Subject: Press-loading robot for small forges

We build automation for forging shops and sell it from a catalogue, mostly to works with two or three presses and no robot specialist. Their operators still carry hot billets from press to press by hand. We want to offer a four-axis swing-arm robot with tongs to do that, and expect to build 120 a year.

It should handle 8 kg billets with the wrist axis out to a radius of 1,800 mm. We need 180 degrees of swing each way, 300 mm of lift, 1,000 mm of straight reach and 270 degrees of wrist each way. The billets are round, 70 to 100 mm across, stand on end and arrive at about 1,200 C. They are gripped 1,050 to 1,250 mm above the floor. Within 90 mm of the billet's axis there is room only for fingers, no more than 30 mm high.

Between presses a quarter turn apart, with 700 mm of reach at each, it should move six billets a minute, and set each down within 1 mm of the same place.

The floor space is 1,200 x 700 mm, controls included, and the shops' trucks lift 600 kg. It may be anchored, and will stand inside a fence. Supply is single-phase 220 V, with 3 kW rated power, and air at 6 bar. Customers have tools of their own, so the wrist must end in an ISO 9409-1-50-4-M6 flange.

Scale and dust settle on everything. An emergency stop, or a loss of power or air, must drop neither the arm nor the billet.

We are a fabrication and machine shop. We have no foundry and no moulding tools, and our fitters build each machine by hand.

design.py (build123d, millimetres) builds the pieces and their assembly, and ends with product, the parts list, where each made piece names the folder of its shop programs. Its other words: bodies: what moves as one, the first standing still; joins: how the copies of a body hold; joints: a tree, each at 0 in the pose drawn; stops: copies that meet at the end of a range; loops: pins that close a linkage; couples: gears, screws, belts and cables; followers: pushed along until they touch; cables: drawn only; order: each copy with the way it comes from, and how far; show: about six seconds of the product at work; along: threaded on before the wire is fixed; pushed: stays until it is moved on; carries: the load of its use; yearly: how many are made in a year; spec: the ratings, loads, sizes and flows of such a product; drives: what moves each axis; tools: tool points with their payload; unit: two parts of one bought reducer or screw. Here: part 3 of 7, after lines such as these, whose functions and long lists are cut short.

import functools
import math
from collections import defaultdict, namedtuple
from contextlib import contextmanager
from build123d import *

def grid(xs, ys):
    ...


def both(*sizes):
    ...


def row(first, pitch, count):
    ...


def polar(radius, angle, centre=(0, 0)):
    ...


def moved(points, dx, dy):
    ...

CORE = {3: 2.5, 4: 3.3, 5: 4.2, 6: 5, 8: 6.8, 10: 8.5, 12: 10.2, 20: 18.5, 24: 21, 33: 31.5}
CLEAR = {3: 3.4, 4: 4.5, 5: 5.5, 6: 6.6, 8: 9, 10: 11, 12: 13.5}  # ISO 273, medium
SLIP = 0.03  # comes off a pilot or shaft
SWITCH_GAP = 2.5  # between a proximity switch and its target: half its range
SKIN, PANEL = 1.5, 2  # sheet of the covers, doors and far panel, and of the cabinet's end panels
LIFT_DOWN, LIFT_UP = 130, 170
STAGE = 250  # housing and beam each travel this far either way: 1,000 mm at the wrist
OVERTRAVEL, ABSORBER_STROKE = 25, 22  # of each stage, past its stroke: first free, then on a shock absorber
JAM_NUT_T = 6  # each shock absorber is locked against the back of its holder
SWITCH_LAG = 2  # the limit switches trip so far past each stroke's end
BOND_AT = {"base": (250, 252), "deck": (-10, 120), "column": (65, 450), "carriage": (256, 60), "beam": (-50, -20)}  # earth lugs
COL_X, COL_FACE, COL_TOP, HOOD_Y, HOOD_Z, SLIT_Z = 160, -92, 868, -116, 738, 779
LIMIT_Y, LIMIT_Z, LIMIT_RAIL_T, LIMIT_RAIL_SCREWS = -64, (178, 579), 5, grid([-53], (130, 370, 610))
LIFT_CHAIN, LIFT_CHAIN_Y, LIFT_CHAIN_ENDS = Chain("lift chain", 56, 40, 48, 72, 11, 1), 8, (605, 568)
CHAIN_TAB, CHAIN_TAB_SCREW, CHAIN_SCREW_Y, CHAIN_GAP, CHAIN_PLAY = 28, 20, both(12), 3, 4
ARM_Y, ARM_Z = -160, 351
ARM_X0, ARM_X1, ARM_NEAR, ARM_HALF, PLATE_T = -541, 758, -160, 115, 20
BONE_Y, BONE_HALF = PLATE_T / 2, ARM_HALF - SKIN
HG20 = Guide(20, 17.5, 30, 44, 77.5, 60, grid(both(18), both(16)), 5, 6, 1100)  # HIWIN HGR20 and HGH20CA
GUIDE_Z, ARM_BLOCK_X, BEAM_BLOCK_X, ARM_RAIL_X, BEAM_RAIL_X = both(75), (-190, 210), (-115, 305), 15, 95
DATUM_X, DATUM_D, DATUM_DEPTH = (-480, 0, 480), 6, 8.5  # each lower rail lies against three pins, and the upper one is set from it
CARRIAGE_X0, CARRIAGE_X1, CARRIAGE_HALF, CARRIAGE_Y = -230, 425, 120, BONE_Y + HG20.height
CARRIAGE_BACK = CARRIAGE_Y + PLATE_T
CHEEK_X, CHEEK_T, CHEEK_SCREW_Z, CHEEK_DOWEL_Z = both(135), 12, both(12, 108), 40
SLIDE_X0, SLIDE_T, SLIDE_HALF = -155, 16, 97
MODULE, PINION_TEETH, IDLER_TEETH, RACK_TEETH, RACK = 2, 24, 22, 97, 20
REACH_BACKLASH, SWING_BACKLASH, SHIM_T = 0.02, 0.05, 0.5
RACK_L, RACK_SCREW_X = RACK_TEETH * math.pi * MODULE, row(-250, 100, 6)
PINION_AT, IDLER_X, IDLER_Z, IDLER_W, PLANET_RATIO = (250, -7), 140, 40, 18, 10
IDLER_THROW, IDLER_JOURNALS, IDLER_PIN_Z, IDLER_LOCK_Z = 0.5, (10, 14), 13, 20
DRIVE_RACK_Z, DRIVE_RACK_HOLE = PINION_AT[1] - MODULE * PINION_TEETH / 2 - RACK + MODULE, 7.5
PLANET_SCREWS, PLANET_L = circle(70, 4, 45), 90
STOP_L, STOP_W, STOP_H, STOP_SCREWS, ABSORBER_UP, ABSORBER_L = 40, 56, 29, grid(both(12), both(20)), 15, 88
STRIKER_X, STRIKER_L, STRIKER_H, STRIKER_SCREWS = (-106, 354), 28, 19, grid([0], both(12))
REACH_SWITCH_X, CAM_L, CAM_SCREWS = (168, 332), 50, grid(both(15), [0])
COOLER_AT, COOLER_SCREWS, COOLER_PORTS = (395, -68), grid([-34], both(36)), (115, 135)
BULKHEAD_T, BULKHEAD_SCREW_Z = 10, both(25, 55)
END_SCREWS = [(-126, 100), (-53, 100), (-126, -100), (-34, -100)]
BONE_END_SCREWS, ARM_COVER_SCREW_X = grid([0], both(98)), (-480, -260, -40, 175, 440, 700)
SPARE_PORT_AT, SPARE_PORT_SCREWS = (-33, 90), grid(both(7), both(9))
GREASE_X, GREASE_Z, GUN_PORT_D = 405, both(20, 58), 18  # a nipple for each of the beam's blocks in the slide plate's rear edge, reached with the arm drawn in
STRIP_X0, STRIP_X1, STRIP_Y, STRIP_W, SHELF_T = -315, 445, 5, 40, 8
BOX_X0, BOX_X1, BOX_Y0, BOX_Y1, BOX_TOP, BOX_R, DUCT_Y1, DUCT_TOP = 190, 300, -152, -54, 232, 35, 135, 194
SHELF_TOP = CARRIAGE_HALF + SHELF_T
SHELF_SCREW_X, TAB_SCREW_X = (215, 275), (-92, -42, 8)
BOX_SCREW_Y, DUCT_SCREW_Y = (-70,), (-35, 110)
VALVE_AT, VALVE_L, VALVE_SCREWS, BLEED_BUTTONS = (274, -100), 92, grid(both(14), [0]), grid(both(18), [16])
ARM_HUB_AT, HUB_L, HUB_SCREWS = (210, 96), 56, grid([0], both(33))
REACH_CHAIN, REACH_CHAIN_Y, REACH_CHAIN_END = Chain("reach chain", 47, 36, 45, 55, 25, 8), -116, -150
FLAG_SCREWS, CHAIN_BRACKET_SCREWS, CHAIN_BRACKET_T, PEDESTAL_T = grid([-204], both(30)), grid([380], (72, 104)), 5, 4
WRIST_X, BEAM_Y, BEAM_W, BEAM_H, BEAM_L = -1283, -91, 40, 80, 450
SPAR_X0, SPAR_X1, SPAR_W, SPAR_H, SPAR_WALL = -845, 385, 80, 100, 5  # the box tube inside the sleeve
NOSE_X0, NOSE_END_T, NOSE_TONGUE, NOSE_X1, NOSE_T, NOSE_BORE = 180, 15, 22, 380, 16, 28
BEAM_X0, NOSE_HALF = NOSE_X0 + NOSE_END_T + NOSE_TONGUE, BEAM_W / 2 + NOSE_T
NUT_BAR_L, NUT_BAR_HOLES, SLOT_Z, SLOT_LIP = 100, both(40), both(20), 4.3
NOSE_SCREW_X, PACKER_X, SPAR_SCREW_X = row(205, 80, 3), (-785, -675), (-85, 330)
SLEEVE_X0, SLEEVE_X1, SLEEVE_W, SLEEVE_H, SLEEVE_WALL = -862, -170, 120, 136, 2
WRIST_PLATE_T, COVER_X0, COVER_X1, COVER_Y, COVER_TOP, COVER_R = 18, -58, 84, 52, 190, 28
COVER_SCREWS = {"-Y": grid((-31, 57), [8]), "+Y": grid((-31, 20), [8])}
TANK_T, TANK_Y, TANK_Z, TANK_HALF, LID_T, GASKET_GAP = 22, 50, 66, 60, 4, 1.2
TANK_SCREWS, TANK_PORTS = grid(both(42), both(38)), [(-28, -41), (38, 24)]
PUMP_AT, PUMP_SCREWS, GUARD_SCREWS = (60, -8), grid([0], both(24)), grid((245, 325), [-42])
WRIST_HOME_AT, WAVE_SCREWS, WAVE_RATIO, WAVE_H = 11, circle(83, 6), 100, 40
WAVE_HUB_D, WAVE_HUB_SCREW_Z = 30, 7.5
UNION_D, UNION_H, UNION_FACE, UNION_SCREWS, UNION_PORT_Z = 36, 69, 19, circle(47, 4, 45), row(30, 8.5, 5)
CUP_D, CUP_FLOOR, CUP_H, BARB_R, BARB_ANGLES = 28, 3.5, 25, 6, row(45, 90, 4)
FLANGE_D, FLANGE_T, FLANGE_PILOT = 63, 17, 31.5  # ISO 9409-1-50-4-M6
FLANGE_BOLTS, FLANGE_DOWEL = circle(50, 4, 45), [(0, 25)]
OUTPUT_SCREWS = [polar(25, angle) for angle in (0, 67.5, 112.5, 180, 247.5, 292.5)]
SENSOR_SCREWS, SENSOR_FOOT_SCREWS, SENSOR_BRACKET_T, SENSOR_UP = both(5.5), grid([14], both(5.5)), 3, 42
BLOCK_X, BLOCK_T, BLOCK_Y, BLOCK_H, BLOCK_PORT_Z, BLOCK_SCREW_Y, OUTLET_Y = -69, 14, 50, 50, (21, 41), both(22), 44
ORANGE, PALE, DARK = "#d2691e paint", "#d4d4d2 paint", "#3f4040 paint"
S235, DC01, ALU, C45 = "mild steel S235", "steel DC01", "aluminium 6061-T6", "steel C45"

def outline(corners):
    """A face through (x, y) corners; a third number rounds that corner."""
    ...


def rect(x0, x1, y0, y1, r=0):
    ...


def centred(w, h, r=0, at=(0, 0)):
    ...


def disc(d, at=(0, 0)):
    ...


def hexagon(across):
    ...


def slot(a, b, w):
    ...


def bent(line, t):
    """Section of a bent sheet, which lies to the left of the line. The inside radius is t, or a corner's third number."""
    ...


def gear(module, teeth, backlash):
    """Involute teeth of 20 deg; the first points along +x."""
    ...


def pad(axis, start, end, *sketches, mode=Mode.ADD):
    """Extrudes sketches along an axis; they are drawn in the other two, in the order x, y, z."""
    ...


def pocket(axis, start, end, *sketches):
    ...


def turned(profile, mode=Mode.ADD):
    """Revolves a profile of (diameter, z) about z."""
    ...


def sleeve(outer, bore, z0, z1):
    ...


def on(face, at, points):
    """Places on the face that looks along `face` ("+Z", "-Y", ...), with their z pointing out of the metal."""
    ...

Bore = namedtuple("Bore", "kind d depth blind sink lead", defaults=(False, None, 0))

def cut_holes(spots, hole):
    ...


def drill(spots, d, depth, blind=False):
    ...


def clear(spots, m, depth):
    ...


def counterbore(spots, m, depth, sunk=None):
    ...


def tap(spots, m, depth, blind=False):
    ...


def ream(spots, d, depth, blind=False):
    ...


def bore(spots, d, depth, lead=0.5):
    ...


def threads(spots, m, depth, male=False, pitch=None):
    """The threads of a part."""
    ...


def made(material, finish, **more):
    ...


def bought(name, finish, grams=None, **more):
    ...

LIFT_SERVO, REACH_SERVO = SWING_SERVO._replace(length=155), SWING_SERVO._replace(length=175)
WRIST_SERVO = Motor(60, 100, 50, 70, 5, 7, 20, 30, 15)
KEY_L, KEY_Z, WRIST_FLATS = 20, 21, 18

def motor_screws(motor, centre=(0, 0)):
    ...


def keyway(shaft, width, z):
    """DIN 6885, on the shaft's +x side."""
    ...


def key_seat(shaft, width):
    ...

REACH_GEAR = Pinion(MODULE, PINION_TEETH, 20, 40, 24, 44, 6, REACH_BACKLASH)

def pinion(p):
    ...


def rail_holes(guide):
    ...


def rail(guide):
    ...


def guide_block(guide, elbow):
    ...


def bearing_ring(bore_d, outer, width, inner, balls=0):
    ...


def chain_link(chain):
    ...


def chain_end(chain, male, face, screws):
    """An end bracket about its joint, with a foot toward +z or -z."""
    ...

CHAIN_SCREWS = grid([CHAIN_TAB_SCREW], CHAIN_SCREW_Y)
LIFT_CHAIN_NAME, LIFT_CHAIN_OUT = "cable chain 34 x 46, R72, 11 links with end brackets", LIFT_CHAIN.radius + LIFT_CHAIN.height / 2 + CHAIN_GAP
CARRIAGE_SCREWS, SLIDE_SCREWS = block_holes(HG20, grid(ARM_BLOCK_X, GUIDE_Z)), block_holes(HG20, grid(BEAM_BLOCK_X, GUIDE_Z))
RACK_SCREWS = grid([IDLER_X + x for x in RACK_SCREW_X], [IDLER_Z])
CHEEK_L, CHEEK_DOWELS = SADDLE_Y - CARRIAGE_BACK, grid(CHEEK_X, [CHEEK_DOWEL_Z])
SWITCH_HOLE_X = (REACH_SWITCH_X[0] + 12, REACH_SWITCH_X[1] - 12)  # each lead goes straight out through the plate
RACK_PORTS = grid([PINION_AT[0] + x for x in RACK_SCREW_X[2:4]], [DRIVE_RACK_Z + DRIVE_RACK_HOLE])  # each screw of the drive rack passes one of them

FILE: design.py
@made(ALU, "black paint")
def make_carriage_plate():
    with BuildPart() as part:
        pad("Y", 0, PLATE_T, rect(CARRIAGE_X0, CARRIAGE_X1, -CARRIAGE_HALF, CARRIAGE_HALF, 5))
        bore(on("+Y", PLATE_T, [PINION_AT]), 60, 4)
        bore(on("+Y", PLATE_T - 4, [PINION_AT]), 54, PLATE_T - 4, lead=0)
        counterbore(on("+Y", PLATE_T, CARRIAGE_SCREWS + RACK_SCREWS), 5, PLATE_T, sunk=5)
        counterbore(on("+Y", PLATE_T, [p for x in STRIKER_X for p in moved(STRIKER_SCREWS, x, 0)]), 8, PLATE_T)
        counterbore(on("-Y", 0, grid(CHEEK_X, CHEEK_SCREW_Z) + moved(PLANET_SCREWS, *PINION_AT)), 6, PLATE_T)
        ream(on("+Y", PLATE_T, CHEEK_DOWELS[:1]), 6.03, 11, blind=True)
        pocket("Y", PLATE_T - 11, PLATE_T, slot(*moved(grid(both(1), [0]), *CHEEK_DOWELS[1]), 6.05))  # the second dowel only keeps the plate from turning
        tap(on("-Y", 0, grid((REACH_SWITCH_X[0] + 26, REACH_SWITCH_X[1] - 26), SENSOR_SCREWS)), 3, 7, blind=True)
        tap(on("+Y", PLATE_T, FLAG_SCREWS), 4, 10, blind=True)
        tap(on("+Y", PLATE_T, CHAIN_BRACKET_SCREWS + moved(COOLER_SCREWS, *COOLER_AT)), 6, 13, blind=True)
        drill(on("+Y", PLATE_T, grid(SWITCH_HOLE_X, [0])), 10, PLATE_T)
        drill(on("+Y", PLATE_T, RACK_PORTS), 10, PLATE_T)
        tap(on("+Z", CARRIAGE_HALF, grid(SHELF_SCREW_X + TAB_SCREW_X, [PLATE_T / 2])), 6, 14, blind=True)
    return part.part


@made(DC01, "black paint")
def make_lift_flag():
    out, low, high = LIMIT_Y - SWITCH_GAP - ARM_Y - CARRIAGE_BACK, LIMIT_Z[0] + LIFT_DOWN + SWITCH_LAG, LIMIT_Z[1] - LIFT_UP - SWITCH_LAG
    with BuildPart() as part:
        pad("Z", low - ARM_Z, high - ARM_Z, bent([(-214, 0), (-186, 0), (-186, out - PANEL), (-166, out - PANEL)], PANEL))
        clear(on("+Y", PANEL, FLAG_SCREWS), 4, PANEL)
    return part.part


CHAIN_BRACKET_X = COL_X + 2 * LIFT_CHAIN_OUT
CHAIN_BRACKET_HOLES = grid([LIFT_CHAIN_Y - ARM_Y + y for y in CHAIN_SCREW_Y], [LIFT_CHAIN_ENDS[1] - ARM_Z - CHAIN_TAB_SCREW])


@made(S235, "black paint")
def make_chain_bracket():
    y, top, t = CARRIAGE_BACK, CHAIN_BRACKET_HOLES[0][1] + 10, CHAIN_BRACKET_T
    with BuildPart() as part:
        pad("Z", 58, 118, bent([(CHAIN_BRACKET_X, y + 25), (CHAIN_BRACKET_X, y), (CHAIN_BRACKET_X + 44, y)], t))
        pad("X", CHAIN_BRACKET_X, CHAIN_BRACKET_X + t, outline([(y + 25, 58), (y + 135, top - 45, 10), (y + 135, top, 5), (y + 85, top, 10), (y + 25, 118)]))
        clear(on("+Y", y + t, CHAIN_BRACKET_SCREWS), 6, t)
        clear(on("+X", CHAIN_BRACKET_X + t, CHAIN_BRACKET_HOLES), 4, t)
    return part.part


# ---------------------------------------------------------------- reach drive
PLANET = "planetary reducer, size 80, 10:1, 40 N m, 3 arcmin, keyed input"
PLANET_THREADS = on("+Z", 0, PLANET_SCREWS) + on("-Z", -PLANET_L, motor_screws(REACH_SERVO))


@bought(PLANET, "aluminium", 1500, threads=threads(PLANET_THREADS, 6, 13))
def make_reach_reducer():
    with BuildPart() as part:
        pad("Z", -PLANET_L, -62, centred(80, 80, 4))
        turned([(0, -62), (80, -62), (80, 0), (60 - SLIP, 0), (60 - SLIP, 3), (0, 3)])
        turned([(0, 3), (20.1, 3), (20.1, -20), (60, -20), (60, -50), (34.1, -50), (34.1, 3.5 - PLANET_L), (70, 3.5 - PLANET_L), (70, -PLANET_L), (0, -PLANET_L)], Mode.SUBTRACT)
        tap(PLANET_THREADS, 6, 13)
    return part.part


@bought(PLANET, "steel", 450)
def make_reach_reducer_output():
    with BuildPart() as part:
        turned([(0, -36), (58, -36), (58, -20.1), (20 - SLIP, -20.1), (20 - SLIP, 39.5), (19, 40), (0, 40)])
        keyway(20, 6, 26)
    return part.part


@bought(PLANET, "steel", 150)
def make_reach_reducer_input():
    with BuildPart() as part:
        turned([(0, -54), (19, -54), (19, -85), (34, -85), (34, -49.9), (40, -49.9), (40, -46), (12, -46), (12, -36.5), (0, -36.5)])
        pocket("Z", -85, -54, rect(0, key_seat(REACH_SERVO.shaft, 6), -3, 3))
    return part.part


@made(C45, "steel")
def make_reach_pinion():
    return pinion(REACH_GEAR)


IDLER_SEAT, IDLER_BEARING = 27.99, (12, 28, 8)  # ground to M6: the outer rings turn
IDLER = [(IDLER_SEAT, 0.4), (28.8, 0), (MODULE * (IDLER_TEETH + 2), 0), (MODULE * (IDLER_TEETH + 2), IDLER_W), (28.8, IDLER_W),
         (IDLER_SEAT, IDLER_W - 0.4), (IDLER_SEAT, IDLER_W - 8), (24, IDLER_W - 8), (24, 8), (IDLER_SEAT, 8)]
IDLER_SPACER = [(12.1, 0), (16.5, 0), (16.5, 2.95), (12.1, 2.95)]
MIDDLE_SPACER = [(d, min(z, IDLER_W - 2 * IDLER_BEARING[2])) for d, z in IDLER_SPACER]


@made(C45, "steel")
def make_idler():  # rolls between the carriage's rack and the beam's, and so doubles the stroke
    with BuildPart() as part:
        turned(IDLER)
        pad("Z", 0, IDLER_W, gear(MODULE, IDLER_TEETH, REACH_BACKLASH), mode=Mode.INTERSECT)
    return part.part


@made("brass C360", "brass")
def make_idler_spacer():
    with BuildPart() as part:
        turned(IDLER_SPACER)
    return part.part


@made("brass C360", "brass")
def make_idler_middle_spacer():  # between the inner rings
    with BuildPart() as part:
        turned(MIDDLE_SPACER)
    return part.part


IDLER_WINDOW, IDLER_PIN_X, IDLER_PIN_TOP = [IDLER_Z + z for z in both(IDLER_W / 2 + 3)], IDLER_X - IDLER_THROW, BONE_HALF - 0.5
IDLER_LOCKS = on("-Y", -BONE_Y, [(IDLER_PIN_X, IDLER_LOCK_Z)])


def idler_pin_blank(middle):
    (foot, head), (low, high) = (d - 0.02 for d in IDLER_JOURNALS), IDLER_WINDOW
    return [(0, IDLER_PIN_Z), (foot - 2, IDLER_PIN_Z), (foot, IDLER_PIN_Z + 1), (foot, low), (middle, low + 2), (middle, high), (head, high + 0.5), (head, IDLER_PIN_TOP - 0.5), (head - 1, IDLER_PIN_TOP), (0, IDLER_PIN_TOP)]


@made("alloy steel 42CrMo4", "steel")
def make_idler_pin():
    """Its eccentric middle moves the idler +-0.5 toward a rack. The inner rings stand still under their load, so it slides into them by hand; a set screw locks it."""
    seat = IDLER_BEARING[0] - 0.01
    with BuildPart() as part:
        turned(idler_pin_blank(seat + 2 * IDLER_THROW + 0.2))
        pocket("Z", *IDLER_WINDOW, disc(20) - disc(seat, (IDLER_THROW, 0)))
        drill(on("+Z", IDLER_PIN_TOP, grid(both(4), [0])), 3, 5, blind=True)  # for a pin spanner
    return part.part


@bought("BEARING 6001", "steel")
def make_idler_bearing_inner():
    return bearing_ring(*IDLER_BEARING, True)


@bought("BEARING 6001", "steel")
def make_idler_bearing_outer():
    return bearing_ring(*IDLER_BEARING, False)


def rack(back=0):
    """Teeth up, with a gap at the middle."""
    slope, gap, pitch = math.tan(math.radians(20)) * MODULE, math.pi * MODULE / 4 + REACH_BACKLASH / 2, math.pi * MODULE
    flanks = ((gap + slope, RACK), (gap - 1.25 * slope, RACK - 2.25 * MODULE), (1.25 * slope - gap, RACK - 2.25 * MODULE), (-gap - slope, RACK))
    teeth = [(x + dx, z) for x in row(pitch * (RACK_TEETH - 1) / 2, -pitch, RACK_TEETH) for dx, z in flanks]
    pad("Y", -RACK / 2, RACK / 2, outline([(-RACK_L / 2, RACK), (-RACK_L / 2, back), (RACK_L / 2, back), (RACK_L / 2, RACK), *teeth]))


@made(C45, "steel")
def make_drive_rack():
    with BuildPart() as part:
        rack()
        counterbore(on("+Y", RACK / 2, grid(RACK_SCREW_X, [DRIVE_RACK_HOLE])), 5, RACK)
    return part.part


@made(C45, "steel")
def make_doubling_rack():  # its back is ground true to the teeth
    with BuildPart() as part:
        rack(SHIM_T)
        tap(on("-Z", SHIM_T, grid(RACK_SCREW_X, [0])), 5, 10.5, blind=True)
    return part.part


@bought("slotted peel shim 20 x 540, 1 thick in layers of 0.025", "brass", 40)
def make_rack_shim():  # drawn peeled to half, so it sets the mesh 0.5 either way
    with BuildPart() as part:
        pad("Z", 0, SHIM_T, centred(540, RACK))
        pocket("Z", 0, SHIM_T, *(slot((x, 0), (x, -RACK), CLEAR[5]) for x in RACK_SCREW_X))
    return part.part


@bought("linear guide rail HGR20, 1100 long", "steel", 2430)
def make_reach_rail():
    return rail(HG20)


@bought("linear guide block HGH20CA, with scrapers, and a grease nipple or a joint for 4 mm tube", "steel", 300, threads=threads(on("+Z", HG20.height, HG20.holes), 5, HG20.thread))
def make_reach_block():
    return guide_block(HG20, False)


@made(S235, "blackened steel")
def make_switch_cam():  # passes 2 mm under a reach switch
    with BuildPart() as part:
        pad("Z", 0, 10, centred(CAM_L, 20))
        cut_holes(on("+Z", 10, CAM_SCREWS), Bore("drill", CLEAR[5], 10, lead=2.85))  # ISO 10642
    return part.part


@made(S235, "blackened steel")
def make_reach_stop():  # holds a shock absorber; its face ends the plunger's stroke
    with BuildPart() as part:
        pad("Z", 0, STOP_H, centred(STOP_L, STOP_W, 2))
        counterbore(on("+Z", STOP_H, STOP_SCREWS), 6, STOP_H)
        tap(on("+X", STOP_L / 2, [(0, ABSORBER_UP)]), 20, STOP_L)
    return part.part


@made(C45, "blackened steel")
def make_reach_striker():  # the switch cams pass under it
    with BuildPart() as part:
        pad("Z", 0, STRIKER_H, centred(STRIKER_L, 44, 2))
        tap(on("+Z", STRIKER_H, STRIKER_SCREWS), 8, STRIKER_H)
    return part.part


ABSORBER = "emergency-stop shock absorber M20 x 1.5, stroke 22, 150 J"


@bought(ABSORBER, "blackened steel", 140, threads=threads(on("+Z", 0, [(0, 0)]), 20, ABSORBER_L - 10, male=True))
def make_shock_absorber():
    with BuildPart() as part:
        turned([(0, 10 - ABSORBER_L), (20, 10 - ABSORBER_L), (20, -1), (18, 0), (8.1, 0), (8.1, -10), (14, -10), (14, -16.2 - ABSORBER_STROKE), (0, -16.2 - ABSORBER_STROKE)])
        pad("Z", -ABSORBER_L, 10 - ABSORBER_L, hexagon(15))
    return part.part


@bought(ABSORBER, "chrome", 20)
def make_absorber_plunger():
    with BuildPart() as part:
        turned([(0, -16), (13.9, -16), (13.9, -10), (8, -10), (8, ABSORBER_STROKE - 0.5), (7, ABSORBER_STROKE), (0, ABSORBER_STROKE)])
    return part.part


@bought("lock nut M20 x 1.5 for a shock absorber, 24 across flats", "blackened steel", 9, threads=threads(on("+Z", JAM_NUT_T, [(0, 0)]), 20, JAM_NUT_T))
def make_absorber_nut():
    with BuildPart() as part:
        pad("Z", 0, JAM_NUT_T, hexagon(24))
        tap(on("+Z", JAM_NUT_T, [(0, 0)]), 20, JAM_NUT_T)
    return part.part


@bought("water cooler 120 x 160 with a 24 V 3 W fan and a 75 C thermostat, 10 W/K", "black paint", 750)
def make_water_cooler():  # gives the 80 to 100 W that come up the fingers to the air, 10 K above it
    with BuildPart() as part:
        pad("Z", 0, 3, rect(-42, 28, -48, 48, 4))
        pad("X", -24, 4, rect(-60, 60, 3, 160, 5))
        pad("X", 4, 29, centred(120, 120, 6, (0, 82)) - disc(114, (0, 82)), disc(44, (0, 82)))
        pad("X", 27, 29, centred(116, 4, at=(0, 82)), centred(4, 116, at=(0, 82)), *(disc(d + 3, (0, 82)) - disc(d - 3, (0, 82)) for d in (62, 80, 98)))  # finger guard
        pocket("X", -24, 4, *(centred(3, 110, at=(y, 82)) for y in row(-48, 8, 13)))
        pad("Y", -68, -60, *(disc(9, (-10, z)) for z in COOLER_PORTS))
        clear(on("+Z", 3, COOLER_SCREWS), 6, 3)
    return part.part


# ================================================================ arm housing: the first stage of the reach
ARM_STOP_X = [x + side * (STRIKER_L / 2 + STAGE + OVERTRAVEL + ABSORBER_STROKE + STOP_L / 2) for x, side in zip(STRIKER_X, (-1, 1))]
CAM_X = [x + side * (STAGE - 9 + SWITCH_LAG + CAM_L / 2) for x, side in zip(REACH_SWITCH_X, (-1, 1))]
DATUM_PINS = [spot for face, y, middle in (("+Y", BONE_Y, ARM_RAIL_X), ("-Y", -BONE_Y, BEAM_RAIL_X)) for spot in on(face, y, grid([middle + x for x in DATUM_X], [GUIDE_Z[0] - (HG20.width + DATUM_D) / 2]))]
BULKHEAD_X = (ARM_X0 + BULKHEAD_T / 2, ARM_X1 - BULKHEAD_T / 2)
ARM_RAIL_SCREWS, BEAM_RAIL_SCREWS = (grid([middle + x for x in rail_holes(HG20)], GUIDE_Z) for middle in (ARM_RAIL_X, BEAM_RAIL_X))
DRIVE_RACK_SCREWS = grid([PINION_AT[0] + x for x in RACK_SCREW_X], [DRIVE_RACK_Z + DRIVE_RACK_HOLE])


@made(ALU, "aluminium")
def make_backbone():
    with BuildPart() as part:
        pad("Y", -BONE_Y, BONE_Y, rect(ARM_X0, ARM_X1, -BONE_HALF, BONE_HALF))
        pocket("Y", -BONE_Y, BONE_Y, centred(62, IDLER_W + 6, 5.5, (IDLER_X, IDLER_Z)))
        tap(on("+Y", BONE_Y, ARM_RAIL_SCREWS + BEAM_RAIL_SCREWS + DRIVE_RACK_SCREWS + [p for x in CAM_X for p in moved(CAM_SCREWS, x, 0)]), 5, PLATE_T)
        tap(on("+Y", BONE_Y, [p for x in ARM_STOP_X for p in moved(STOP_SCREWS, x, 0)]), 6, PLATE_T)
        ream(DATUM_PINS, DATUM_D, DATUM_DEPTH, blind=True)
        counterbore(on("+Y", BONE_Y, grid(BULKHEAD_X, BULKHEAD_SCREW_Z)), 4, PLATE_T)
        ream(on("+Z", BONE_HALF, [(IDLER_PIN_X, 0)]), IDLER_JOURNALS[1], BONE_HALF - IDLER_WINDOW[1])
        ream(on("+Z", IDLER_WINDOW[0], [(IDLER_PIN_X, 0)]), IDLER_JOURNALS[0], IDLER_WINDOW[0] - IDLER_PIN_Z + 0.5, blind=True)
        tap(IDLER_LOCKS, 5, BONE_Y - 4)
        tap(on("+Z", BONE_HALF, grid(ARM_COVER_SCREW_X, [0])) + on("-Z", -BONE_HALF, grid(ARM_COVER_SCREW_X, [0])), 4, 10, blind=True)
        tap(on("-X", ARM_X0, BONE_END_SCREWS) + on("+X", ARM_X1, BONE_END_SCREWS), 4, 10, blind=True)
    return part.part


SLEEVE_WINDOW = (BEAM_Y - SLEEVE_W / 2 - 3, BEAM_Y + SLEEVE_W / 2 + 3, -SLEEVE_H / 2 - 3, SLEEVE_H / 2 + 3)


@made(ALU, "black paint")
def make_bulkhead():
    near, half = ARM_NEAR + SKIN + 0.5, BONE_HALF - 0.5
    _, far, low, high = SLEEVE_WINDOW
    with BuildPart() as part:
        pad("X", -BULKHEAD_T / 2, BULKHEAD_T / 2, outline([(-BONE_Y, -half), (-BONE_Y, half), (near, half, 3), (near, high, 2), (far, high, 2), (far, low, 2), (near, low, 2), (near, -half, 3)]))
        tap(on("-X", -BULKHEAD_T / 2, END_SCREWS + moved(SPARE_PORT_SCREWS, *SPARE_PORT_AT)), 4, BULKHEAD_T)
        drill(on("-X", -BULKHEAD_T / 2, [SPARE_PORT_AT]), 10, BULKHEAD_T)
        tap(on("+Y", -BONE_Y, grid([0], BULKHEAD_SCREW_Z)), 4, 11, blind=True)
    return part.part


@made(DC01, ORANGE)
def make_arm_cover():
    with BuildPart() as part:
        pad("X", ARM_X0, ARM_X1, bent([(8, ARM_HALF), (ARM_NEAR, ARM_HALF), (ARM_NEAR, -ARM_HALF), (8, -ARM_HALF)], SKIN))
        pocket("Z", BONE_HALF, ARM_HALF, rect(ARM_X0 - 10, -400, -149, -72, 5))  # the chain's bend stays in this opening
        clear(on("+Z", ARM_HALF, grid(ARM_COVER_SCREW_X, [0])) + on("-Z", -ARM_HALF, grid(ARM_COVER_SCREW_X, [0])), 4, SKIN)
    return part.part


@made(DC01, ORANGE)
def make_arm_front_plate():
    with BuildPart() as part:
        pad("X", -PANEL, 0, rect(ARM_NEAR - 2, CARRIAGE_BACK, -121, 124, 1))
        pocket("X", -PANEL, 0, rect(*SLEEVE_WINDOW, 2))
        clear(on("-X", -PANEL, END_SCREWS + BONE_END_SCREWS + moved(SPARE_PORT_SCREWS, *SPARE_PORT_AT)), 4, PANEL)
        drill(on("-X", -PANEL, [SPARE_PORT_AT]), 10, PANEL)
    return part.part


GUN_PORTS = on("+X", PANEL, grid([-CARRIAGE_Y - SLIDE_T / 2], GREASE_Z))


@bought("blind rubber grommet for an 18 mm hole", "black rubber", 2, material="rubber NBR")
def make_port_plug():
    d = GUN_PORT_D
    with BuildPart() as part:
        turned([(0, 0), (d - 4, 0), (d - 4, -PANEL - 2), (d + 2, -PANEL - 2), (d + 2, -PANEL), (d, -PANEL), (d, 0), (d + 4, 0), (d + 4, 1.5), (0, 1.5)])
    return part.part


@made(DC01, ORANGE)
def make_arm_rear_plate():
    with BuildPart() as part:
        pad("X", 0, PANEL, outline([(ARM_NEAR, -ARM_HALF, 3), (43, -ARM_HALF, 1), (43, 124, 1), (-8, 124, 1), (-8, ARM_HALF), (ARM_NEAR, ARM_HALF, 3)]))
        clear(on("+X", PANEL, END_SCREWS + BONE_END_SCREWS), 4, PANEL)
        drill(GUN_PORTS, GUN_PORT_D, PANEL)
    return part.part


@made(ALU, "aluminium")
def make_port_cover():  # closes a spare port, for a die sprayer's hose
    with BuildPart() as part:
        pad("Z", 0, 8, centred(30, 43, 2))
        counterbore(on("+Z", 8, SPARE_PORT_SCREWS), 4, 8)
    return part.part


# ---------------------------------------------------------------- shelf, duct and vented box: they ride on the carriage
CARRIAGE_MIDDLE = CARRIAGE_Y + PLATE_T / 2
CHAIN_LOW = SLEEVE_H / 2 + CHAIN_GAP + REACH_CHAIN.height / 2
CHAIN_HIGH = CHAIN_LOW + 2 * REACH_CHAIN.radius
PEDESTAL_TOP = CHAIN_HIGH - REACH_CHAIN.height / 2 - CHAIN_GAP
PEDESTAL_SCREWS = grid([BOX_X0 + 52], [REACH_CHAIN_Y + y for y in CHAIN_SCREW_Y])
PEDESTAL_HOLES = grid([BOX_X0 + CHAIN_TAB_SCREW], [REACH_CHAIN_Y + y for y in CHAIN_SCREW_Y])
SHELF_EDGE_Z = CARRIAGE_HALF + SHELF_T / 2


@made(S235, ORANGE)
def make_box_shelf():
    with BuildPart() as part:
        pad("Z", CARRIAGE_HALF, SHELF_TOP, rect(BOX_X0 + SKIN, BOX_X1 - SKIN, BOX_Y0 + SKIN + 0.5, DUCT_Y1, 2))
        clear(on("+Z", SHELF_TOP, grid(SHELF_SCREW_X, [CARRIAGE_MIDDLE])), 6, SHELF_T)
        tap(on("+Z", SHELF_TOP, grid(SHELF_SCREW_X, [STRIP_Y]) + PEDESTAL_SCREWS + moved(VALVE_SCREWS, *VALVE_AT) + moved(HUB_SCREWS, *ARM_HUB_AT) + [BOND_AT["carriage"]]), 4, SHELF_T)
        edge = grid(BOX_SCREW_Y + DUCT_SCREW_Y, [SHELF_EDGE_Z])
        tap(on("-X", BOX_X0 + SKIN, edge) + on("+X", BOX_X1 - SKIN, edge), 3, 8, blind=True)
    return part.part


@made(S235, DARK)
def make_strip_tab():
    with BuildPart() as part:
        pad("Z", 0, SHELF_T, rect(TAB_SCREW_X[0] - 10, TAB_SCREW_X[-1] + 10, STRIP_Y - 12, CARRIAGE_BACK, 2))
        clear(on("+Z", SHELF_T, grid(TAB_SCREW_X, [CARRIAGE_MIDDLE])), 6, SHELF_T)
        tap(on("+Z", SHELF_T, grid(TAB_SCREW_X, [STRIP_Y])), 4, SHELF_T)
    return part.part


@made(ALU, DARK)
def make_dust_strip():  # keeps scale out of the gap behind the housing
    with BuildPart() as part:
        pad("Z", 0, SHELF_T, rect(STRIP_X0, STRIP_X1, -STRIP_W / 2, STRIP_W / 2))
        counterbore(on("+Z", SHELF_T, grid(SHELF_SCREW_X + TAB_SCREW_X, [0])), 4, SHELF_T)
    return part.part


@made(S235, "black paint")
def make_chain_pedestal():
    top = PEDESTAL_TOP - PEDESTAL_T
    with BuildPart() as part:
        pad("Y", REACH_CHAIN_Y - 22, REACH_CHAIN_Y + 22, bent([(BOX_X0 + 12, top), (BOX_X0 + 36, top), (BOX_X0 + 36, SHELF_TOP), (BOX_X0 + 60, SHELF_TOP)], PEDESTAL_T))
        tap(on("+Z", PEDESTAL_TOP, PEDESTAL_HOLES), 4, PEDESTAL_T)
        clear(on("+Z", SHELF_TOP + PEDESTAL_T, PEDESTAL_SCREWS), 4, PEDESTAL_T)
    return part.part


def shelf_screws(ys):
    return on("-X", BOX_X0, grid(ys, [SHELF_EDGE_Z])) + on("+X", BOX_X1, grid(ys, [SHELF_EDGE_Z]))


@made(DC01, ORANGE)
def make_cable_duct():
    with BuildPart() as part:
        pad("Y", BOX_Y1 + 0.3, DUCT_Y1, bent([(BOX_X1, CARRIAGE_HALF), (BOX_X1, DUCT_TOP), (BOX_X0, DUCT_TOP), (BOX_X0, CARRIAGE_HALF)], SKIN))
        pocket("X", BOX_X0, BOX_X1, rect(STRIP_Y - STRIP_W / 2 - 1, STRIP_Y + STRIP_W / 2 + 1, 100, SHELF_TOP + SHELF_T + 1, 1))
        clear(shelf_screws(DUCT_SCREW_Y), 3, SKIN)
    return part.part


def box_outline():
    return outline([(BOX_X0, CARRIAGE_HALF), (BOX_X1, CARRIAGE_HALF), (BOX_X1, BOX_TOP, BOX_R), (BOX_X0, BOX_TOP, 2 * SKIN)])


@made(DC01, ORANGE)
def make_box_band():
    with BuildPart() as part:
        pad("Y", BOX_Y0 + SKIN, BOX_Y1 - SKIN, bent([(BOX_X1, CARRIAGE_HALF), (BOX_X1, BOX_TOP, BOX_R - SKIN), (BOX_X0, BOX_TOP), (BOX_X0, CARRIAGE_HALF)], SKIN))
        pocket("X", BOX_X0, BOX_X0 + SKIN, rect(REACH_CHAIN_Y - 28, REACH_CHAIN_Y + 30, 100, BOX_TOP - 11, 2))
        clear(shelf_screws(BOX_SCREW_Y), 3, SKIN)
        drill(on("+X", BOX_X1, moved(BLEED_BUTTONS, VALVE_AT[1], SHELF_TOP)), 8, SKIN)  # the tongs' air is let out here
    return part.part


@made(DC01, ORANGE)
def make_box_grille():
    vents = [(x, z) for x, rows in zip(row(BOX_X0 + 19, 18.5, 5), (12, 12, 12, 11, 10)) for z in row(139, 7, rows)]
    with BuildPart() as part:
        pad("Y", 0, SKIN, box_outline())
        pocket("Y", 0, SKIN, *(centred(14, 3.5, at=at) for at in vents))
    return part.part


@made(DC01, ORANGE)
def make_box_back():
    with BuildPart() as part:
        pad("Y", -SKIN, 0, box_outline())
        pocket("Y", -SKIN, 0, rect(BOX_X0 - 1, BOX_X1 + 1, 100, DUCT_TOP - SKIN))
    return part.part


@bought("5/3 double solenoid valve, exhaust centre, with pilot check valves and two bleed buttons, 24 V 2 W", "aluminium", 260)
def make_air_valve():  # with its coils dead the jaws stay where they are, and keep their grip
    with BuildPart() as part:
        pad("Z", 0, 4, centred(38, 20, 3))
        pad("Z", 0, 28, centred(18, VALVE_L, 2))
        pad("X", 9, 22, *(disc(6, at) for at in BLEED_BUTTONS))
        clear(on("+Z", 4, VALVE_SCREWS), 4, 4)
    return part.part


REACH_CHAIN_NAME = "cable chain 30 x 37, R55, 25 links with end brackets"


@bought(REACH_CHAIN_NAME, "#3a3c3c plastic", material="PA6-GF30")
def make_reach_chain_link():
    return chain_link(REACH_CHAIN)


@bought(REACH_CHAIN_NAME, "#3a3c3c plastic", material="PA6-GF30")
def make_reach_chain_anchor():
    return chain_end(REACH_CHAIN, True, -1, CHAIN_SCREWS)


@bought(REACH_CHAIN_NAME, "#3a3c3c plastic", material="PA6-GF30")
def make_reach_chain_end():
    return chain_end(REACH_CHAIN, False, -1, CHAIN_SCREWS)


# ================================================================ beam: the second stage of the reach
BEAM_SCREWS, SPAR_SCREWS = (grid([x + dx for x in xs for dx in NUT_BAR_HOLES], SLOT_Z) for xs in (PACKER_X, SPAR_SCREW_X))
SPAR_FAR = -CARRIAGE_Y - SLIDE_T - BEAM_Y  # from the beam's middle
SPAR_KEY_HOLES = [(x, z) for x, z in RACK_SCREWS if x < SPAR_X1]  # a key reaches the rack's screws
GREASE_NIPPLES, GREASE_OUTLETS = on("+X", CARRIAGE_X1, grid([-SLIDE_T / 2], GREASE_Z)), on("+Y", 0, grid([GREASE_X], GREASE_Z))
PACKER_T = SPAR_FAR - SPAR_WALL - BEAM_W / 2
CHAIN_END_SCREWS = grid([REACH_CHAIN_END + CHAIN_TAB_SCREW], [REACH_CHAIN_Y - BEAM_Y + y for y in CHAIN_SCREW_Y])
PLUG_T, PLUG_PLAY = 14, 1.6  # the sleeve is screwed to the plugs' top and far faces; the other two have room for the tube's scatter
SLEEVE_FRAME_X = SLEEVE_X1 - 2 - PLUG_T
SLEEVE_TOP_SCREWS, SLEEVE_SIDE_SCREWS = grid([PLUG_T / 2], (-37, -13)), grid([PLUG_T / 2], (-45, -5))
CLAMP_SCREW_Y = both(11)


def beam_section():
    """The 40 x 80 section with slots of size 8: its outline (y, z), and its hollows."""
    slot_line = [(-4.1, 0), (-4.1, SLOT_LIP), (-10, SLOT_LIP), (-10, 7), (-4.5, 12.3), (4.5, 12.3), (10, 7), (10, SLOT_LIP), (4.1, SLOT_LIP), (4.1, 0)]
    w, h = BEAM_W / 2, BEAM_H / 2
    half = [(-w, -h, 4), *((a, b - h) for a, b in slot_line), (w, -h, 4), *((w - b, z + a) for z in SLOT_Z for a, b in slot_line)]
    chamber = [(-17, -7.5), (-12, -7.5), (-5, -13.5), (5, -13.5), (12, -7.5), (17, -7.5)]
    return outline(half + [(-p[0], -p[1], *p[2:]) for p in half]), [outline(chamber + [(-y, -z) for y, z in chamber]), *(disc(6.8, (0, z)) for z in SLOT_Z)]


@made("aluminium 6063-T6", "aluminium")
def make_beam():
    outer, hollows = beam_section()
    with BuildPart() as part:
        pad("X", 0, BEAM_L, outer)
        pocket("X", 0, BEAM_L, *hollows)
    return part.part


@made("aluminium 6063-T6", "aluminium")
def make_beam_spar():  # carries the wrist's overhang: 169 cm4 against the swing, seven times the slotted section's
    middle = (SPAR_FAR - SPAR_W / 2, 0)
    with BuildPart() as part:
        pad("X", SPAR_X0, SPAR_X1, centred(SPAR_W, SPAR_H, SPAR_WALL, middle))
        pocket("X", SPAR_X0, SPAR_X1, centred(SPAR_W - 2 * SPAR_WALL, SPAR_H - 2 * SPAR_WALL, at=middle))
        clear(on("+Y", SPAR_FAR, BEAM_SCREWS + SPAR_SCREWS), 8, SPAR_WALL)
        drill(on("-Y", SPAR_FAR - SPAR_W, SPAR_SCREWS), 15, SPAR_WALL)  # the screws into the slide plate and their driver pass here
        drill(on("-Y", SPAR_FAR - SPAR_W, SPAR_KEY_HOLES) + on("+Y", SPAR_FAR, SPAR_KEY_HOLES), 7, SPAR_WALL)
        tap(on("+Z", SPAR_H / 2, CHAIN_END_SCREWS + [BOND_AT["beam"]]), 4, SPAR_WALL)
    return part.part


@made(ALU, "aluminium")
def make_chain_seat():
    with BuildPart() as part:
        pad("Z", 0, (SLEEVE_H - SPAR_H) / 2, centred(20, 36))
        clear(on("+Z", (SLEEVE_H - SPAR_H) / 2, grid([0], CHAIN_SCREW_Y)), 4, (SLEEVE_H - SPAR_H) / 2)
    return part.part


@made(S235, "zinc steel")
def make_slot_nut():  # as thick as the slot allows; its thread bears 20 kN, more than the slot's lips
    with BuildPart() as part:
        pad("Z", -6, 0, centred(NUT_BAR_L, 12))
        tap(on("+Z", 0, grid(NUT_BAR_HOLES, [0])), 8, 6)
    return part.part


@made(ALU, "aluminium")
def make_slide_plate():
    with BuildPart() as part:
        pad("Y", -SLIDE_T, 0, outline([(SLIDE_X0, -SLIDE_HALF, 5), (-70, -SLIDE_HALF, 10), (-25, -45, 20), (215, -45, 20), (260, -SLIDE_HALF, 10), (CARRIAGE_X1, -SLIDE_HALF, 5),
                                       (CARRIAGE_X1, SLIDE_HALF + 3, 5), (260, SLIDE_HALF + 3, 10), (215, 55, 20), (-25, 55, 20), (-70, SLIDE_HALF + 3, 10), (SLIDE_X0, SLIDE_HALF + 3, 5)]))
        counterbore(on("-Y", -SLIDE_T, SLIDE_SCREWS + RACK_SCREWS), 5, SLIDE_T, sunk=5)
        tap(on("-Y", -SLIDE_T, SPAR_SCREWS), 8, SLIDE_T)
        drill(GREASE_NIPPLES, 4, CARRIAGE_X1 - GREASE_X + 1, blind=True)
        tap(GREASE_NIPPLES, 8, 7.5, blind=True)
        tap(GREASE_OUTLETS, 5, 5.5, blind=True)
    return part.part

@made(ALU, "aluminium")
def make_beam_packer():
    with BuildPart() as part:
        pad("Y", -PACKER_T, 0, centred(NUT_BAR_L + 8, 60))
        clear(on("+Y", 0, grid(NUT_BAR_HOLES, SLOT_Z)), 8, PACKER_T)
    return part.part


@made("aluminium 6063-T6", DARK)
def make_beam_sleeve():
    with BuildPart() as part:
        pad("X", SLEEVE_X0, SLEEVE_X1, centred(SLEEVE_W, SLEEVE_H, SLEEVE_WALL))
        pocket("X", SLEEVE_X0, SLEEVE_X1, centred(SLEEVE_W - 2 * SLEEVE_WALL, SLEEVE_H - 2 * SLEEVE_WALL))
        clear(on("+Z", SLEEVE_H / 2, moved(SLEEVE_TOP_SCREWS, SLEEVE_FRAME_X, 0)) + on("+Y", SLEEVE_W / 2, moved(SLEEVE_SIDE_SCREWS, SLEEVE_X0, 0)), 4, SLEEVE_WALL)
    return part.part


PLUG_Y, PLUG_Z = SLEEVE_W / 2 - SLEEVE_WALL, SLEEVE_H / 2 - SLEEVE_WALL


def sleeve_plug(*openings):
    """Carries the sleeve; two set screws from below hold it."""
    pad("X", 0, PLUG_T, rect(PLUG_PLAY - PLUG_Y, PLUG_Y, PLUG_PLAY - PLUG_Z, PLUG_Z, 4))
    pocket("X", -2, PLUG_T, *openings)


PLUG_SCREWS = on("-Z", PLUG_PLAY - PLUG_Z, grid([PLUG_T / 2], CLAMP_SCREW_Y))


@made(ALU, ORANGE)
def make_sleeve_cap():
    with BuildPart() as part:
        pad("X", -2, 0, centred(SLEEVE_W, SLEEVE_H, SLEEVE_WALL))
        sleeve_plug(rect(-BEAM_W / 2 - 0.4, BEAM_W / 2 + 0.4, -BEAM_H / 2 - 0.8, BEAM_H / 2, 3.5), rect(33, 53, 20, 56, 4))
        cut_holes(PLUG_SCREWS, Bore("tap", 6, PLUG_Z - PLUG_PLAY - BEAM_H / 2, sink=(8, 10.5)))
        tap(on("+Y", PLUG_Y, SLEEVE_SIDE_SCREWS), 4, 9, blind=True)
    return part.part


@made(ALU, "aluminium")
def make_sleeve_frame():
    with BuildPart() as part:
        sleeve_plug(rect(SPAR_FAR - SPAR_W - 0.6, SPAR_FAR + 0.6, -SPAR_H / 2 - 1.2, SPAR_H / 2, 4), rect(-3, SPAR_FAR + 0.6, 0, PLUG_Z))
        tap(PLUG_SCREWS, 6, PLUG_Z - PLUG_PLAY - SPAR_H / 2)
        tap(on("+Z", PLUG_Z, SLEEVE_TOP_SCREWS), 4, 9, blind=True)
    return part.part


NOSE_TOP_Y = both(BEAM_W / 2 + NOSE_T / 2)


def nose_side(side, small_holes):
    face, y = "+Y" if side > 0 else "-Y", side * NOSE_HALF
    with BuildPart() as part:
        pad("Y", y - side * NOSE_T, y, rect(NOSE_X0 + NOSE_END_T, NOSE_X1, -BEAM_H, 0))
        counterbore(on(face, y, grid(NOSE_SCREW_X, [z - BEAM_H / 2 for z in SLOT_Z])), 8, NOSE_T, sunk=10.5)
        tap(on(face, y, small_holes), 4, 10, blind=True)
        tap(on("+Z", 0, grid(NOSE_SCREW_X, [side * NOSE_TOP_Y[1]])), 6, 8, blind=True)
    return part.part


@made(ALU, "aluminium")
def make_near_nose_plate():
    return nose_side(-1, grid((227, 248), [-70]))


@made(ALU, "aluminium")
def make_far_nose_plate():
    return nose_side(1, GUARD_SCREWS)


@made(ALU, "aluminium")
def make_nose_end():
    first = NOSE_SCREW_X[0] - NOSE_X0
    with BuildPart() as part:
        pad("X", 0, NOSE_END_T, centred(2 * NOSE_HALF, BEAM_H))
        pad("X", NOSE_END_T, NOSE_END_T + NOSE_TONGUE, centred(BEAM_W, BEAM_H))
        bore(on("-X", 0, [(0, 0)]), NOSE_BORE, NOSE_END_T + NOSE_TONGUE)
        tap(on("-Y", -BEAM_W / 2, grid([first], SLOT_Z)) + on("+Y", BEAM_W / 2, grid([first], SLOT_Z)), 8, 12.5, blind=True)
        tap(on("+Z", BEAM_H / 2, [(first, 0)]), 8, 10.5, blind=True)
    return part.part


@made("stainless steel 304", "stainless steel")
def make_cable_guard():  # screens the cables on the far side of the nose from the heat
    with BuildPart() as part:
        pad("X", NOSE_X0 + 5, NOSE_X1 + 30, bent([(NOSE_HALF + 15, 6), (NOSE_HALF + 15, -18), (NOSE_HALF, -18), (NOSE_HALF, -52)], 1))
        clear(on("+Y", NOSE_HALF + 1, GUARD_SCREWS), 4, 1)
    return part.part


# ================================================================ wrist
WRIST_SENSOR = Rot(0, 0, WRIST_HOME_AT) * Pos(round(math.hypot(BLOCK_X - BLOCK_T / 2, BLOCK_Y)) + SWITCH_GAP + 18, 0)  # the stop block's corner trips it
WRIST_PLATE_Y = COVER_Y - SKIN - 0.4  # room for the cover's weld and coat
WAVE_PORTS = on("-Y", -WRIST_PLATE_Y, [(0, WAVE_HUB_SCREW_Z)]) + on("+Y", WRIST_PLATE_Y, [(0, WAVE_HUB_SCREW_Z)])
WAVE_HUB_SCREWS = on("-X", -WAVE_HUB_D / 2, [(0, WAVE_HUB_SCREW_Z)]) + on("+X", WAVE_HUB_D / 2, [(0, WAVE_HUB_SCREW_Z)])


@made(ALU, "aluminium")
def make_wrist_plate():
    x0, y = COVER_X0 + SKIN + 0.5, WRIST_PLATE_Y
    with BuildPart() as part:
        pad("Z", 0, WRIST_PLATE_T, outline([(x0, -y, 2), (COVER_X1, -y, 1), (COVER_X1, -NOSE_HALF, 6), (NOSE_X1, -NOSE_HALF, 1), (NOSE_X1, NOSE_HALF, 1), (40, NOSE_HALF, 8), (40, y, 2), (x0, y, 2)]))
        bore(on("+Z", WRIST_PLATE_T, [(0, 0)]), WRIST_SERVO.spigot, 3.5)
        bore(on("-Z", 0, [(0, 0)]), 60, 3.5)
        bore(on("+Z", WRIST_PLATE_T - 3.5, [(0, 0)]), 36, WRIST_PLATE_T - 7, lead=0)
        tap(on("+Z", WRIST_PLATE_T, motor_screws(WRIST_SERVO)), 5, 10.5, blind=True)
        tap(on("-Z", 0, WAVE_SCREWS), 4, 11, blind=True)
        drill(WAVE_PORTS, CORE[6], WRIST_PLATE_Y - 16)  # a key reaches the wave generator's set screws here
        tap(WAVE_PORTS, 6, 7)
        tap(on("+Z", WRIST_PLATE_T, moved(PUMP_SCREWS, *PUMP_AT)), 4, 10, blind=True)
        tap([WRIST_SENSOR * s for s in on("-Z", 0, SENSOR_FOOT_SCREWS)], 3, 7, blind=True)
        counterbore(on("+Z", WRIST_PLATE_T, grid(NOSE_SCREW_X[1:], [0])), 8, WRIST_PLATE_T)
        counterbore(on("+Z", WRIST_PLATE_T, grid(NOSE_SCREW_X[:1], [0])), 8, WRIST_PLATE_T, sunk=10.5)
        counterbore(on("+Z", WRIST_PLATE_T, grid(NOSE_SCREW_X, NOSE_TOP_Y)), 6, WRIST_PLATE_T, sunk=8.5)
        tap(on("-Y", -y, COVER_SCREWS["-Y"]) + on("+Y", y, COVER_SCREWS["+Y"]), 4, 8, blind=True)
    return part.part


WAVE = "hollow strain wave reducer, size 20 high torque, 100:1, 52 N m rated, 107 peak, 191 momentary, with crossed-roller bearing and FKM seals"


@bought(WAVE, "#8e2630 paint", 520)
def make_wrist_reducer():
    with BuildPart() as part:
        turned([(52, 3), (59, 3), (60 - SLIP, 2.5), (60 - SLIP, 0), (95, 0), (95, -8), (71, -8), (71, 1 - WAVE_H), (58, 1 - WAVE_H), (58, -35), (63, -35), (63, -27), (52, -27)])
        counterbore(on("-Z", -8, WAVE_SCREWS), 4, 8)
    return part.part


@bought(WAVE, "steel", 300, threads=threads(on("-Z", -WAVE_H, OUTPUT_SCREWS), 4, 10))
def make_flexspline():  # with the output flange
    with BuildPart() as part:
        turned([(50.4, -2), (51.8, -2), (51.8, -27.1), (62.9, -27.1), (62.9, -34.9), (57.9, -34.9), (57.9, -WAVE_H), (30 - SLIP, -WAVE_H), (30 - SLIP, -WAVE_H - 2), (15, -WAVE_H - 2), (15, -25), (50.4, -25)])
        tap(on("-Z", -WAVE_H, OUTPUT_SCREWS), 4, 10)
    return part.part


@bought(WAVE, "steel", 130, threads=threads(WAVE_HUB_SCREWS, 4, (WAVE_HUB_D - WRIST_FLATS) / 2))
def make_wave_generator():  # two set screws on the shaft's flats keep it in place
    with BuildPart() as part:
        turned([(0, 12), (WAVE_HUB_D, 12), (WAVE_HUB_D, -3), (50.2, -3), (50.2, -12), (0, -12)])
        pocket("Z", -12, 12, disc(WRIST_SERVO.shaft) & centred(WRIST_FLATS, 30))
        tap(WAVE_HUB_SCREWS, 4, WAVE_HUB_D / 2)
    return part.part


HOSE_TUBE_Z = 7.5  # on a lip in the flange's bore, clear of the recess
TOOL_FLANGE = [(14.15, -3), (15, -2.5), (30, -2.5), (30, -0.5), (31, 0), (FLANGE_D - 1, 0), (FLANGE_D, -0.5), (FLANGE_D, 0.5 - FLANGE_T), (FLANGE_D - 1, -FLANGE_T), (FLANGE_PILOT + 1, -FLANGE_T),
               (FLANGE_PILOT, 0.5 - FLANGE_T), (FLANGE_PILOT, 6 - FLANGE_T), (15, 6 - FLANGE_T), (12, 6.9 - FLANGE_T), (12, HOSE_TUBE_Z - FLANGE_T), (14.15, HOSE_TUBE_Z - FLANGE_T)]
CENTRING_RING = [(14, -2.5), (15, -3), (FLANGE_PILOT - 1, -3), (FLANGE_PILOT - SLIP, -2.5), (FLANGE_PILOT - SLIP, 5.4), (FLANGE_PILOT - 1, 5.9), (15, 5.9), (14, 5.4)]
HOSE_TUBE_L = FLANGE_T + WAVE_H + WRIST_PLATE_T + WRIST_SERVO.length + CUP_FLOOR - HOSE_TUBE_Z
HOSE_CUP = [(14.1, 1), (CUP_D - 1, 1), (CUP_D, 1.5), (CUP_D, CUP_H - 0.5), (CUP_D - 1, CUP_H), (23, CUP_H), (22, CUP_H - 0.5), (22, 8), (14.1, CUP_FLOOR)]
TUBE_LOCK = [Rot(0, 0, 22.5) * spot for spot in on("+X", FLANGE_D / 2, [(0, -7)])]  # a set screw in the flange turns the hose tube


@made(C45, "steel")
def make_tool_flange():
    with BuildPart() as part:
        turned(TOOL_FLANGE)
        counterbore(on("-Z", -FLANGE_T, OUTPUT_SCREWS), 4, FLANGE_T)
        tap(on("-Z", -FLANGE_T, FLANGE_BOLTS), 6, 11, blind=True)
        ream(on("-Z", -FLANGE_T, FLANGE_DOWEL), 6, 8, blind=True)
        drill(TUBE_LOCK, CLEAR[4], FLANGE_D / 2 - 17, blind=True)
        tap([spot * Pos(0, 0, 17 - FLANGE_D / 2) for spot in TUBE_LOCK], 4, 10.5)
    return part.part


@made("stainless steel 303", "stainless steel")
def make_centring_ring():
    with BuildPart() as part:
        turned(CENTRING_RING)
    return part.part


@made("stainless steel 304", "stainless steel")
def make_hose_tube():  # keeps the hoses off the motor's rotor, and turns the rotary union
    with BuildPart() as part:
        sleeve(14, 12, 0, HOSE_TUBE_L)
    return part.part


UNION, UNION_SET_SCREW = "stainless rotary union, four ways M5 for air and water, with a slip ring of 3 x 2 A on flying leads", on("-Y", -CUP_D / 2, [(0, UNION_FACE + 3)])
UNION_BARBS = on("-Z", UNION_FACE, [polar(BARB_R, angle) for angle in BARB_ANGLES])


@made("stainless steel 304", "stainless steel")
def make_hose_cup():  # widens the hose tube round the union's four barbs, and grips its rotor
    with BuildPart() as part:
        turned(HOSE_CUP)
        tap(UNION_SET_SCREW, 3, 3.5)
    return part.part


@bought(UNION, "stainless steel", 220)
def make_rotary_union():  # on the motor's back, so that nothing twists when the wrist turns
    with BuildPart() as part:
        turned([(CUP_D + 2, 0), (56, 0), (56, 3), (UNION_D, 3), (UNION_D, UNION_H), (0, UNION_H), (0, UNION_H - 4), (26.1, UNION_H - 4), (26.1, UNION_H - 10.2), (22.1, UNION_H - 10.2),
                (22.1, CUP_H + 1), (CUP_D + 2, CUP_H + 1)])
        clear(on("+Z", 3, UNION_SCREWS), 3, 3)
        drill([spot * Pos(0, 0, (UNION_D - CUP_D) / 2) for spot in UNION_SET_SCREW], 4.5, (UNION_D - CUP_D) / 2)
    return part.part


@bought(UNION, "stainless steel", 110, threads=threads(UNION_BARBS, 5, 5))
def make_union_rotor():
    with BuildPart() as part:
        turned([(3.2, UNION_FACE), (21, UNION_FACE), (22 - SLIP, UNION_FACE + 0.5), (22 - SLIP, UNION_H - 10.1), (26, UNION_H - 10.1), (26, UNION_H - 4.1), (0, UNION_H - 4.1), (0, UNION_FACE + 5), (3.2, UNION_FACE + 5)])
        tap(UNION_BARBS, 5, 5)
    return part.part


@bought("hose barb M5 for 4 mm hose, with a hexagon socket", "brass", threads=threads(on("+Z", 0, [(0, 0)]), 5, 4, male=True))
def make_hose_barb():
    with BuildPart() as part:
        turned([(2, -4), (5, -4), (5, 0), (7, 0), (7, 2.5), (2.8, 2.5), (2.8, 5.5), (3.4, 5.5), (2.6, 8), (2, 8)])
    return part.part


def wrist_side(face):
    y = COVER_Y if face == "+Y" else -COVER_Y
    with BuildPart() as part:
        pad("Y", y - math.copysign(SKIN, y), y, outline([(COVER_X0, -1), (COVER_X1, -1), (COVER_X1, COVER_TOP, COVER_R), (COVER_X0, COVER_TOP, COVER_R)]))
        clear(on(face, y, COVER_SCREWS[face]), 4, SKIN)
    return part.part


@made(DC01, ORANGE)
def make_wrist_near_side():
    return wrist_side("-Y")


@made(DC01, ORANGE)
def make_wrist_far_side():
    return wrist_side("+Y")


@made(DC01, ORANGE)
def make_wrist_band():
    line = [(COVER_X1, WRIST_PLATE_T + 0.5), (COVER_X1, COVER_TOP, COVER_R - SKIN), (COVER_X0, COVER_TOP, COVER_R - SKIN), (COVER_X0, -1)]
    with BuildPart() as part:
        pad("Y", SKIN - COVER_Y, COVER_Y - SKIN, bent(line, SKIN))
        clear(on("-X", COVER_X0, moved(TANK_SCREWS, 0, TANK_Z)), 4, SKIN)
        drill(on("-X", COVER_X0, moved(TANK_PORTS, 0, TANK_Z)), 11, SKIN)
        drill(on("+X", COVER_X1, moved(TANK_SCREWS, 0, TANK_Z)), 8, SKIN)  # the driver reaches the tank's screws here
    return part.part


# ---------------------------------------------------------------- cooling loop: tank, pump, stop block, U-tube, and back through the carriage's cooler
# It keeps the heat of the fingers from cylinder and wrist reducer. The tank holds 40 ml over its suction port, and the flow switch stops the cycle if it runs dry.
TANK_BODY = TANK_T - LID_T - GASKET_GAP
TANK_FILLER, TANK_LEVEL = on("+Z", TANK_HALF, [(-TANK_BODY / 2, 0)]), on("-Y", -TANK_Y, [(-7, -7)])


def tank_room():
    (y, z), wall_y, wall_z = TANK_SCREWS[-1], TANK_Y - 6, TANK_HALF - 8
    quarter = [(wall_y, z - 8, 3.5), (y - 7, z - 8, 3.5), (y - 7, wall_z, 3.5)]
    half = quarter + [(-a, b, r) for a, b, r in quarter[::-1]]
    return outline(half + [(-a, -b, r) for a, b, r in half])


@made(ALU, ORANGE)
def make_water_tank():
    with BuildPart() as part:
        pad("X", -TANK_BODY, 0, centred(2 * TANK_Y, 2 * TANK_HALF, 5))
        pocket("X", 3 - TANK_BODY, 0, tank_room())
        tap(on("+X", 0, TANK_SCREWS), 4, 10, blind=True)
        tap(TANK_FILLER, 8, 9)
        tap(TANK_LEVEL, 6, 7)
    return part.part


@made("rubber EPDM", "black rubber")
def make_tank_gasket():  # drawn free; the screws squeeze it by a fifth
    with BuildPart() as part:
        pad("X", 0, 1.5, centred(2 * TANK_Y - 1, 2 * TANK_HALF - 1, 5))
        pocket("X", 0, 1.5, tank_room())
        clear(on("+X", 1.5, TANK_SCREWS), 4, 1.5)
    return part.part


@made("aluminium 5052-H32", ORANGE)
def make_tank_lid():
    with BuildPart() as part:
        pad("X", -LID_T, 0, centred(2 * TANK_Y, 2 * TANK_HALF, 5))
        clear(on("+X", 0, TANK_SCREWS), 4, LID_T)
        tap(on("+X", 0, TANK_PORTS), 5, LID_T)
    return part.part


@bought("push-in fitting M5 for 4 mm hose", "brass", threads=threads(on("+Z", 0, [(0, 0)]), 5, 4, male=True))
def make_hose_fitting():
    with BuildPart() as part:
        turned([(2.5, -4), (5, -4), (5, 0), (8, 0), (8, 7), (4, 7), (4, 2), (2.5, 2)])
    return part.part


@bought("push-in banjo fitting M5 for 4 mm hose", "brass", threads=threads(on("+Z", 0, [(0, 0)]), 5, 4, male=True))
def make_banjo_fitting():
    with BuildPart() as part:
        turned([(2.5, -4), (5, -4), (5, 0), (8, 0), (8, 16), (0, 16), (0, 13), (2.5, 13)])
        pocket("X", 0, 4, disc(4, (0, 12)))
    return part.part


@bought("vented filler plug M8, flush", "brass", 3, threads=threads(on("+Z", 0, [(0, 0)]), 8, 8, male=True))
def make_filler_plug():  # lets the water swell
    with BuildPart() as part:
        sleeve(8, 1.5, -8, 0)
        pocket("Z", -3, 0, hexagon(4))
    return part.part


@bought("solder-in hose tail for 4 mm hose", "brass", 1, material="brass C360")
def make_hose_tail():
    with BuildPart() as part:
        turned([(2, -6), (3.95, -6), (3.95, 0), (5.5, 0), (5.5, 1.5), (2.8, 1.5), (2.8, 4.5), (3.4, 4.5), (2.6, 7), (2, 7)])
    return part.part


@bought("diaphragm water pump 24 V 4 W, 0.5 l/min, with a flow switch", "black plastic", 110)
def make_water_pump():
    with BuildPart() as part:
        pad("Z", 0, 3, slot(*PUMP_SCREWS, 12))
        pad("Z", 0, 36, disc(30))
        pad("Z", 36, 54, centred(32, 32, 4))
        clear(on("+Z", 3, PUMP_SCREWS), 4, 3)
    return part.part


LINK_Y = -40
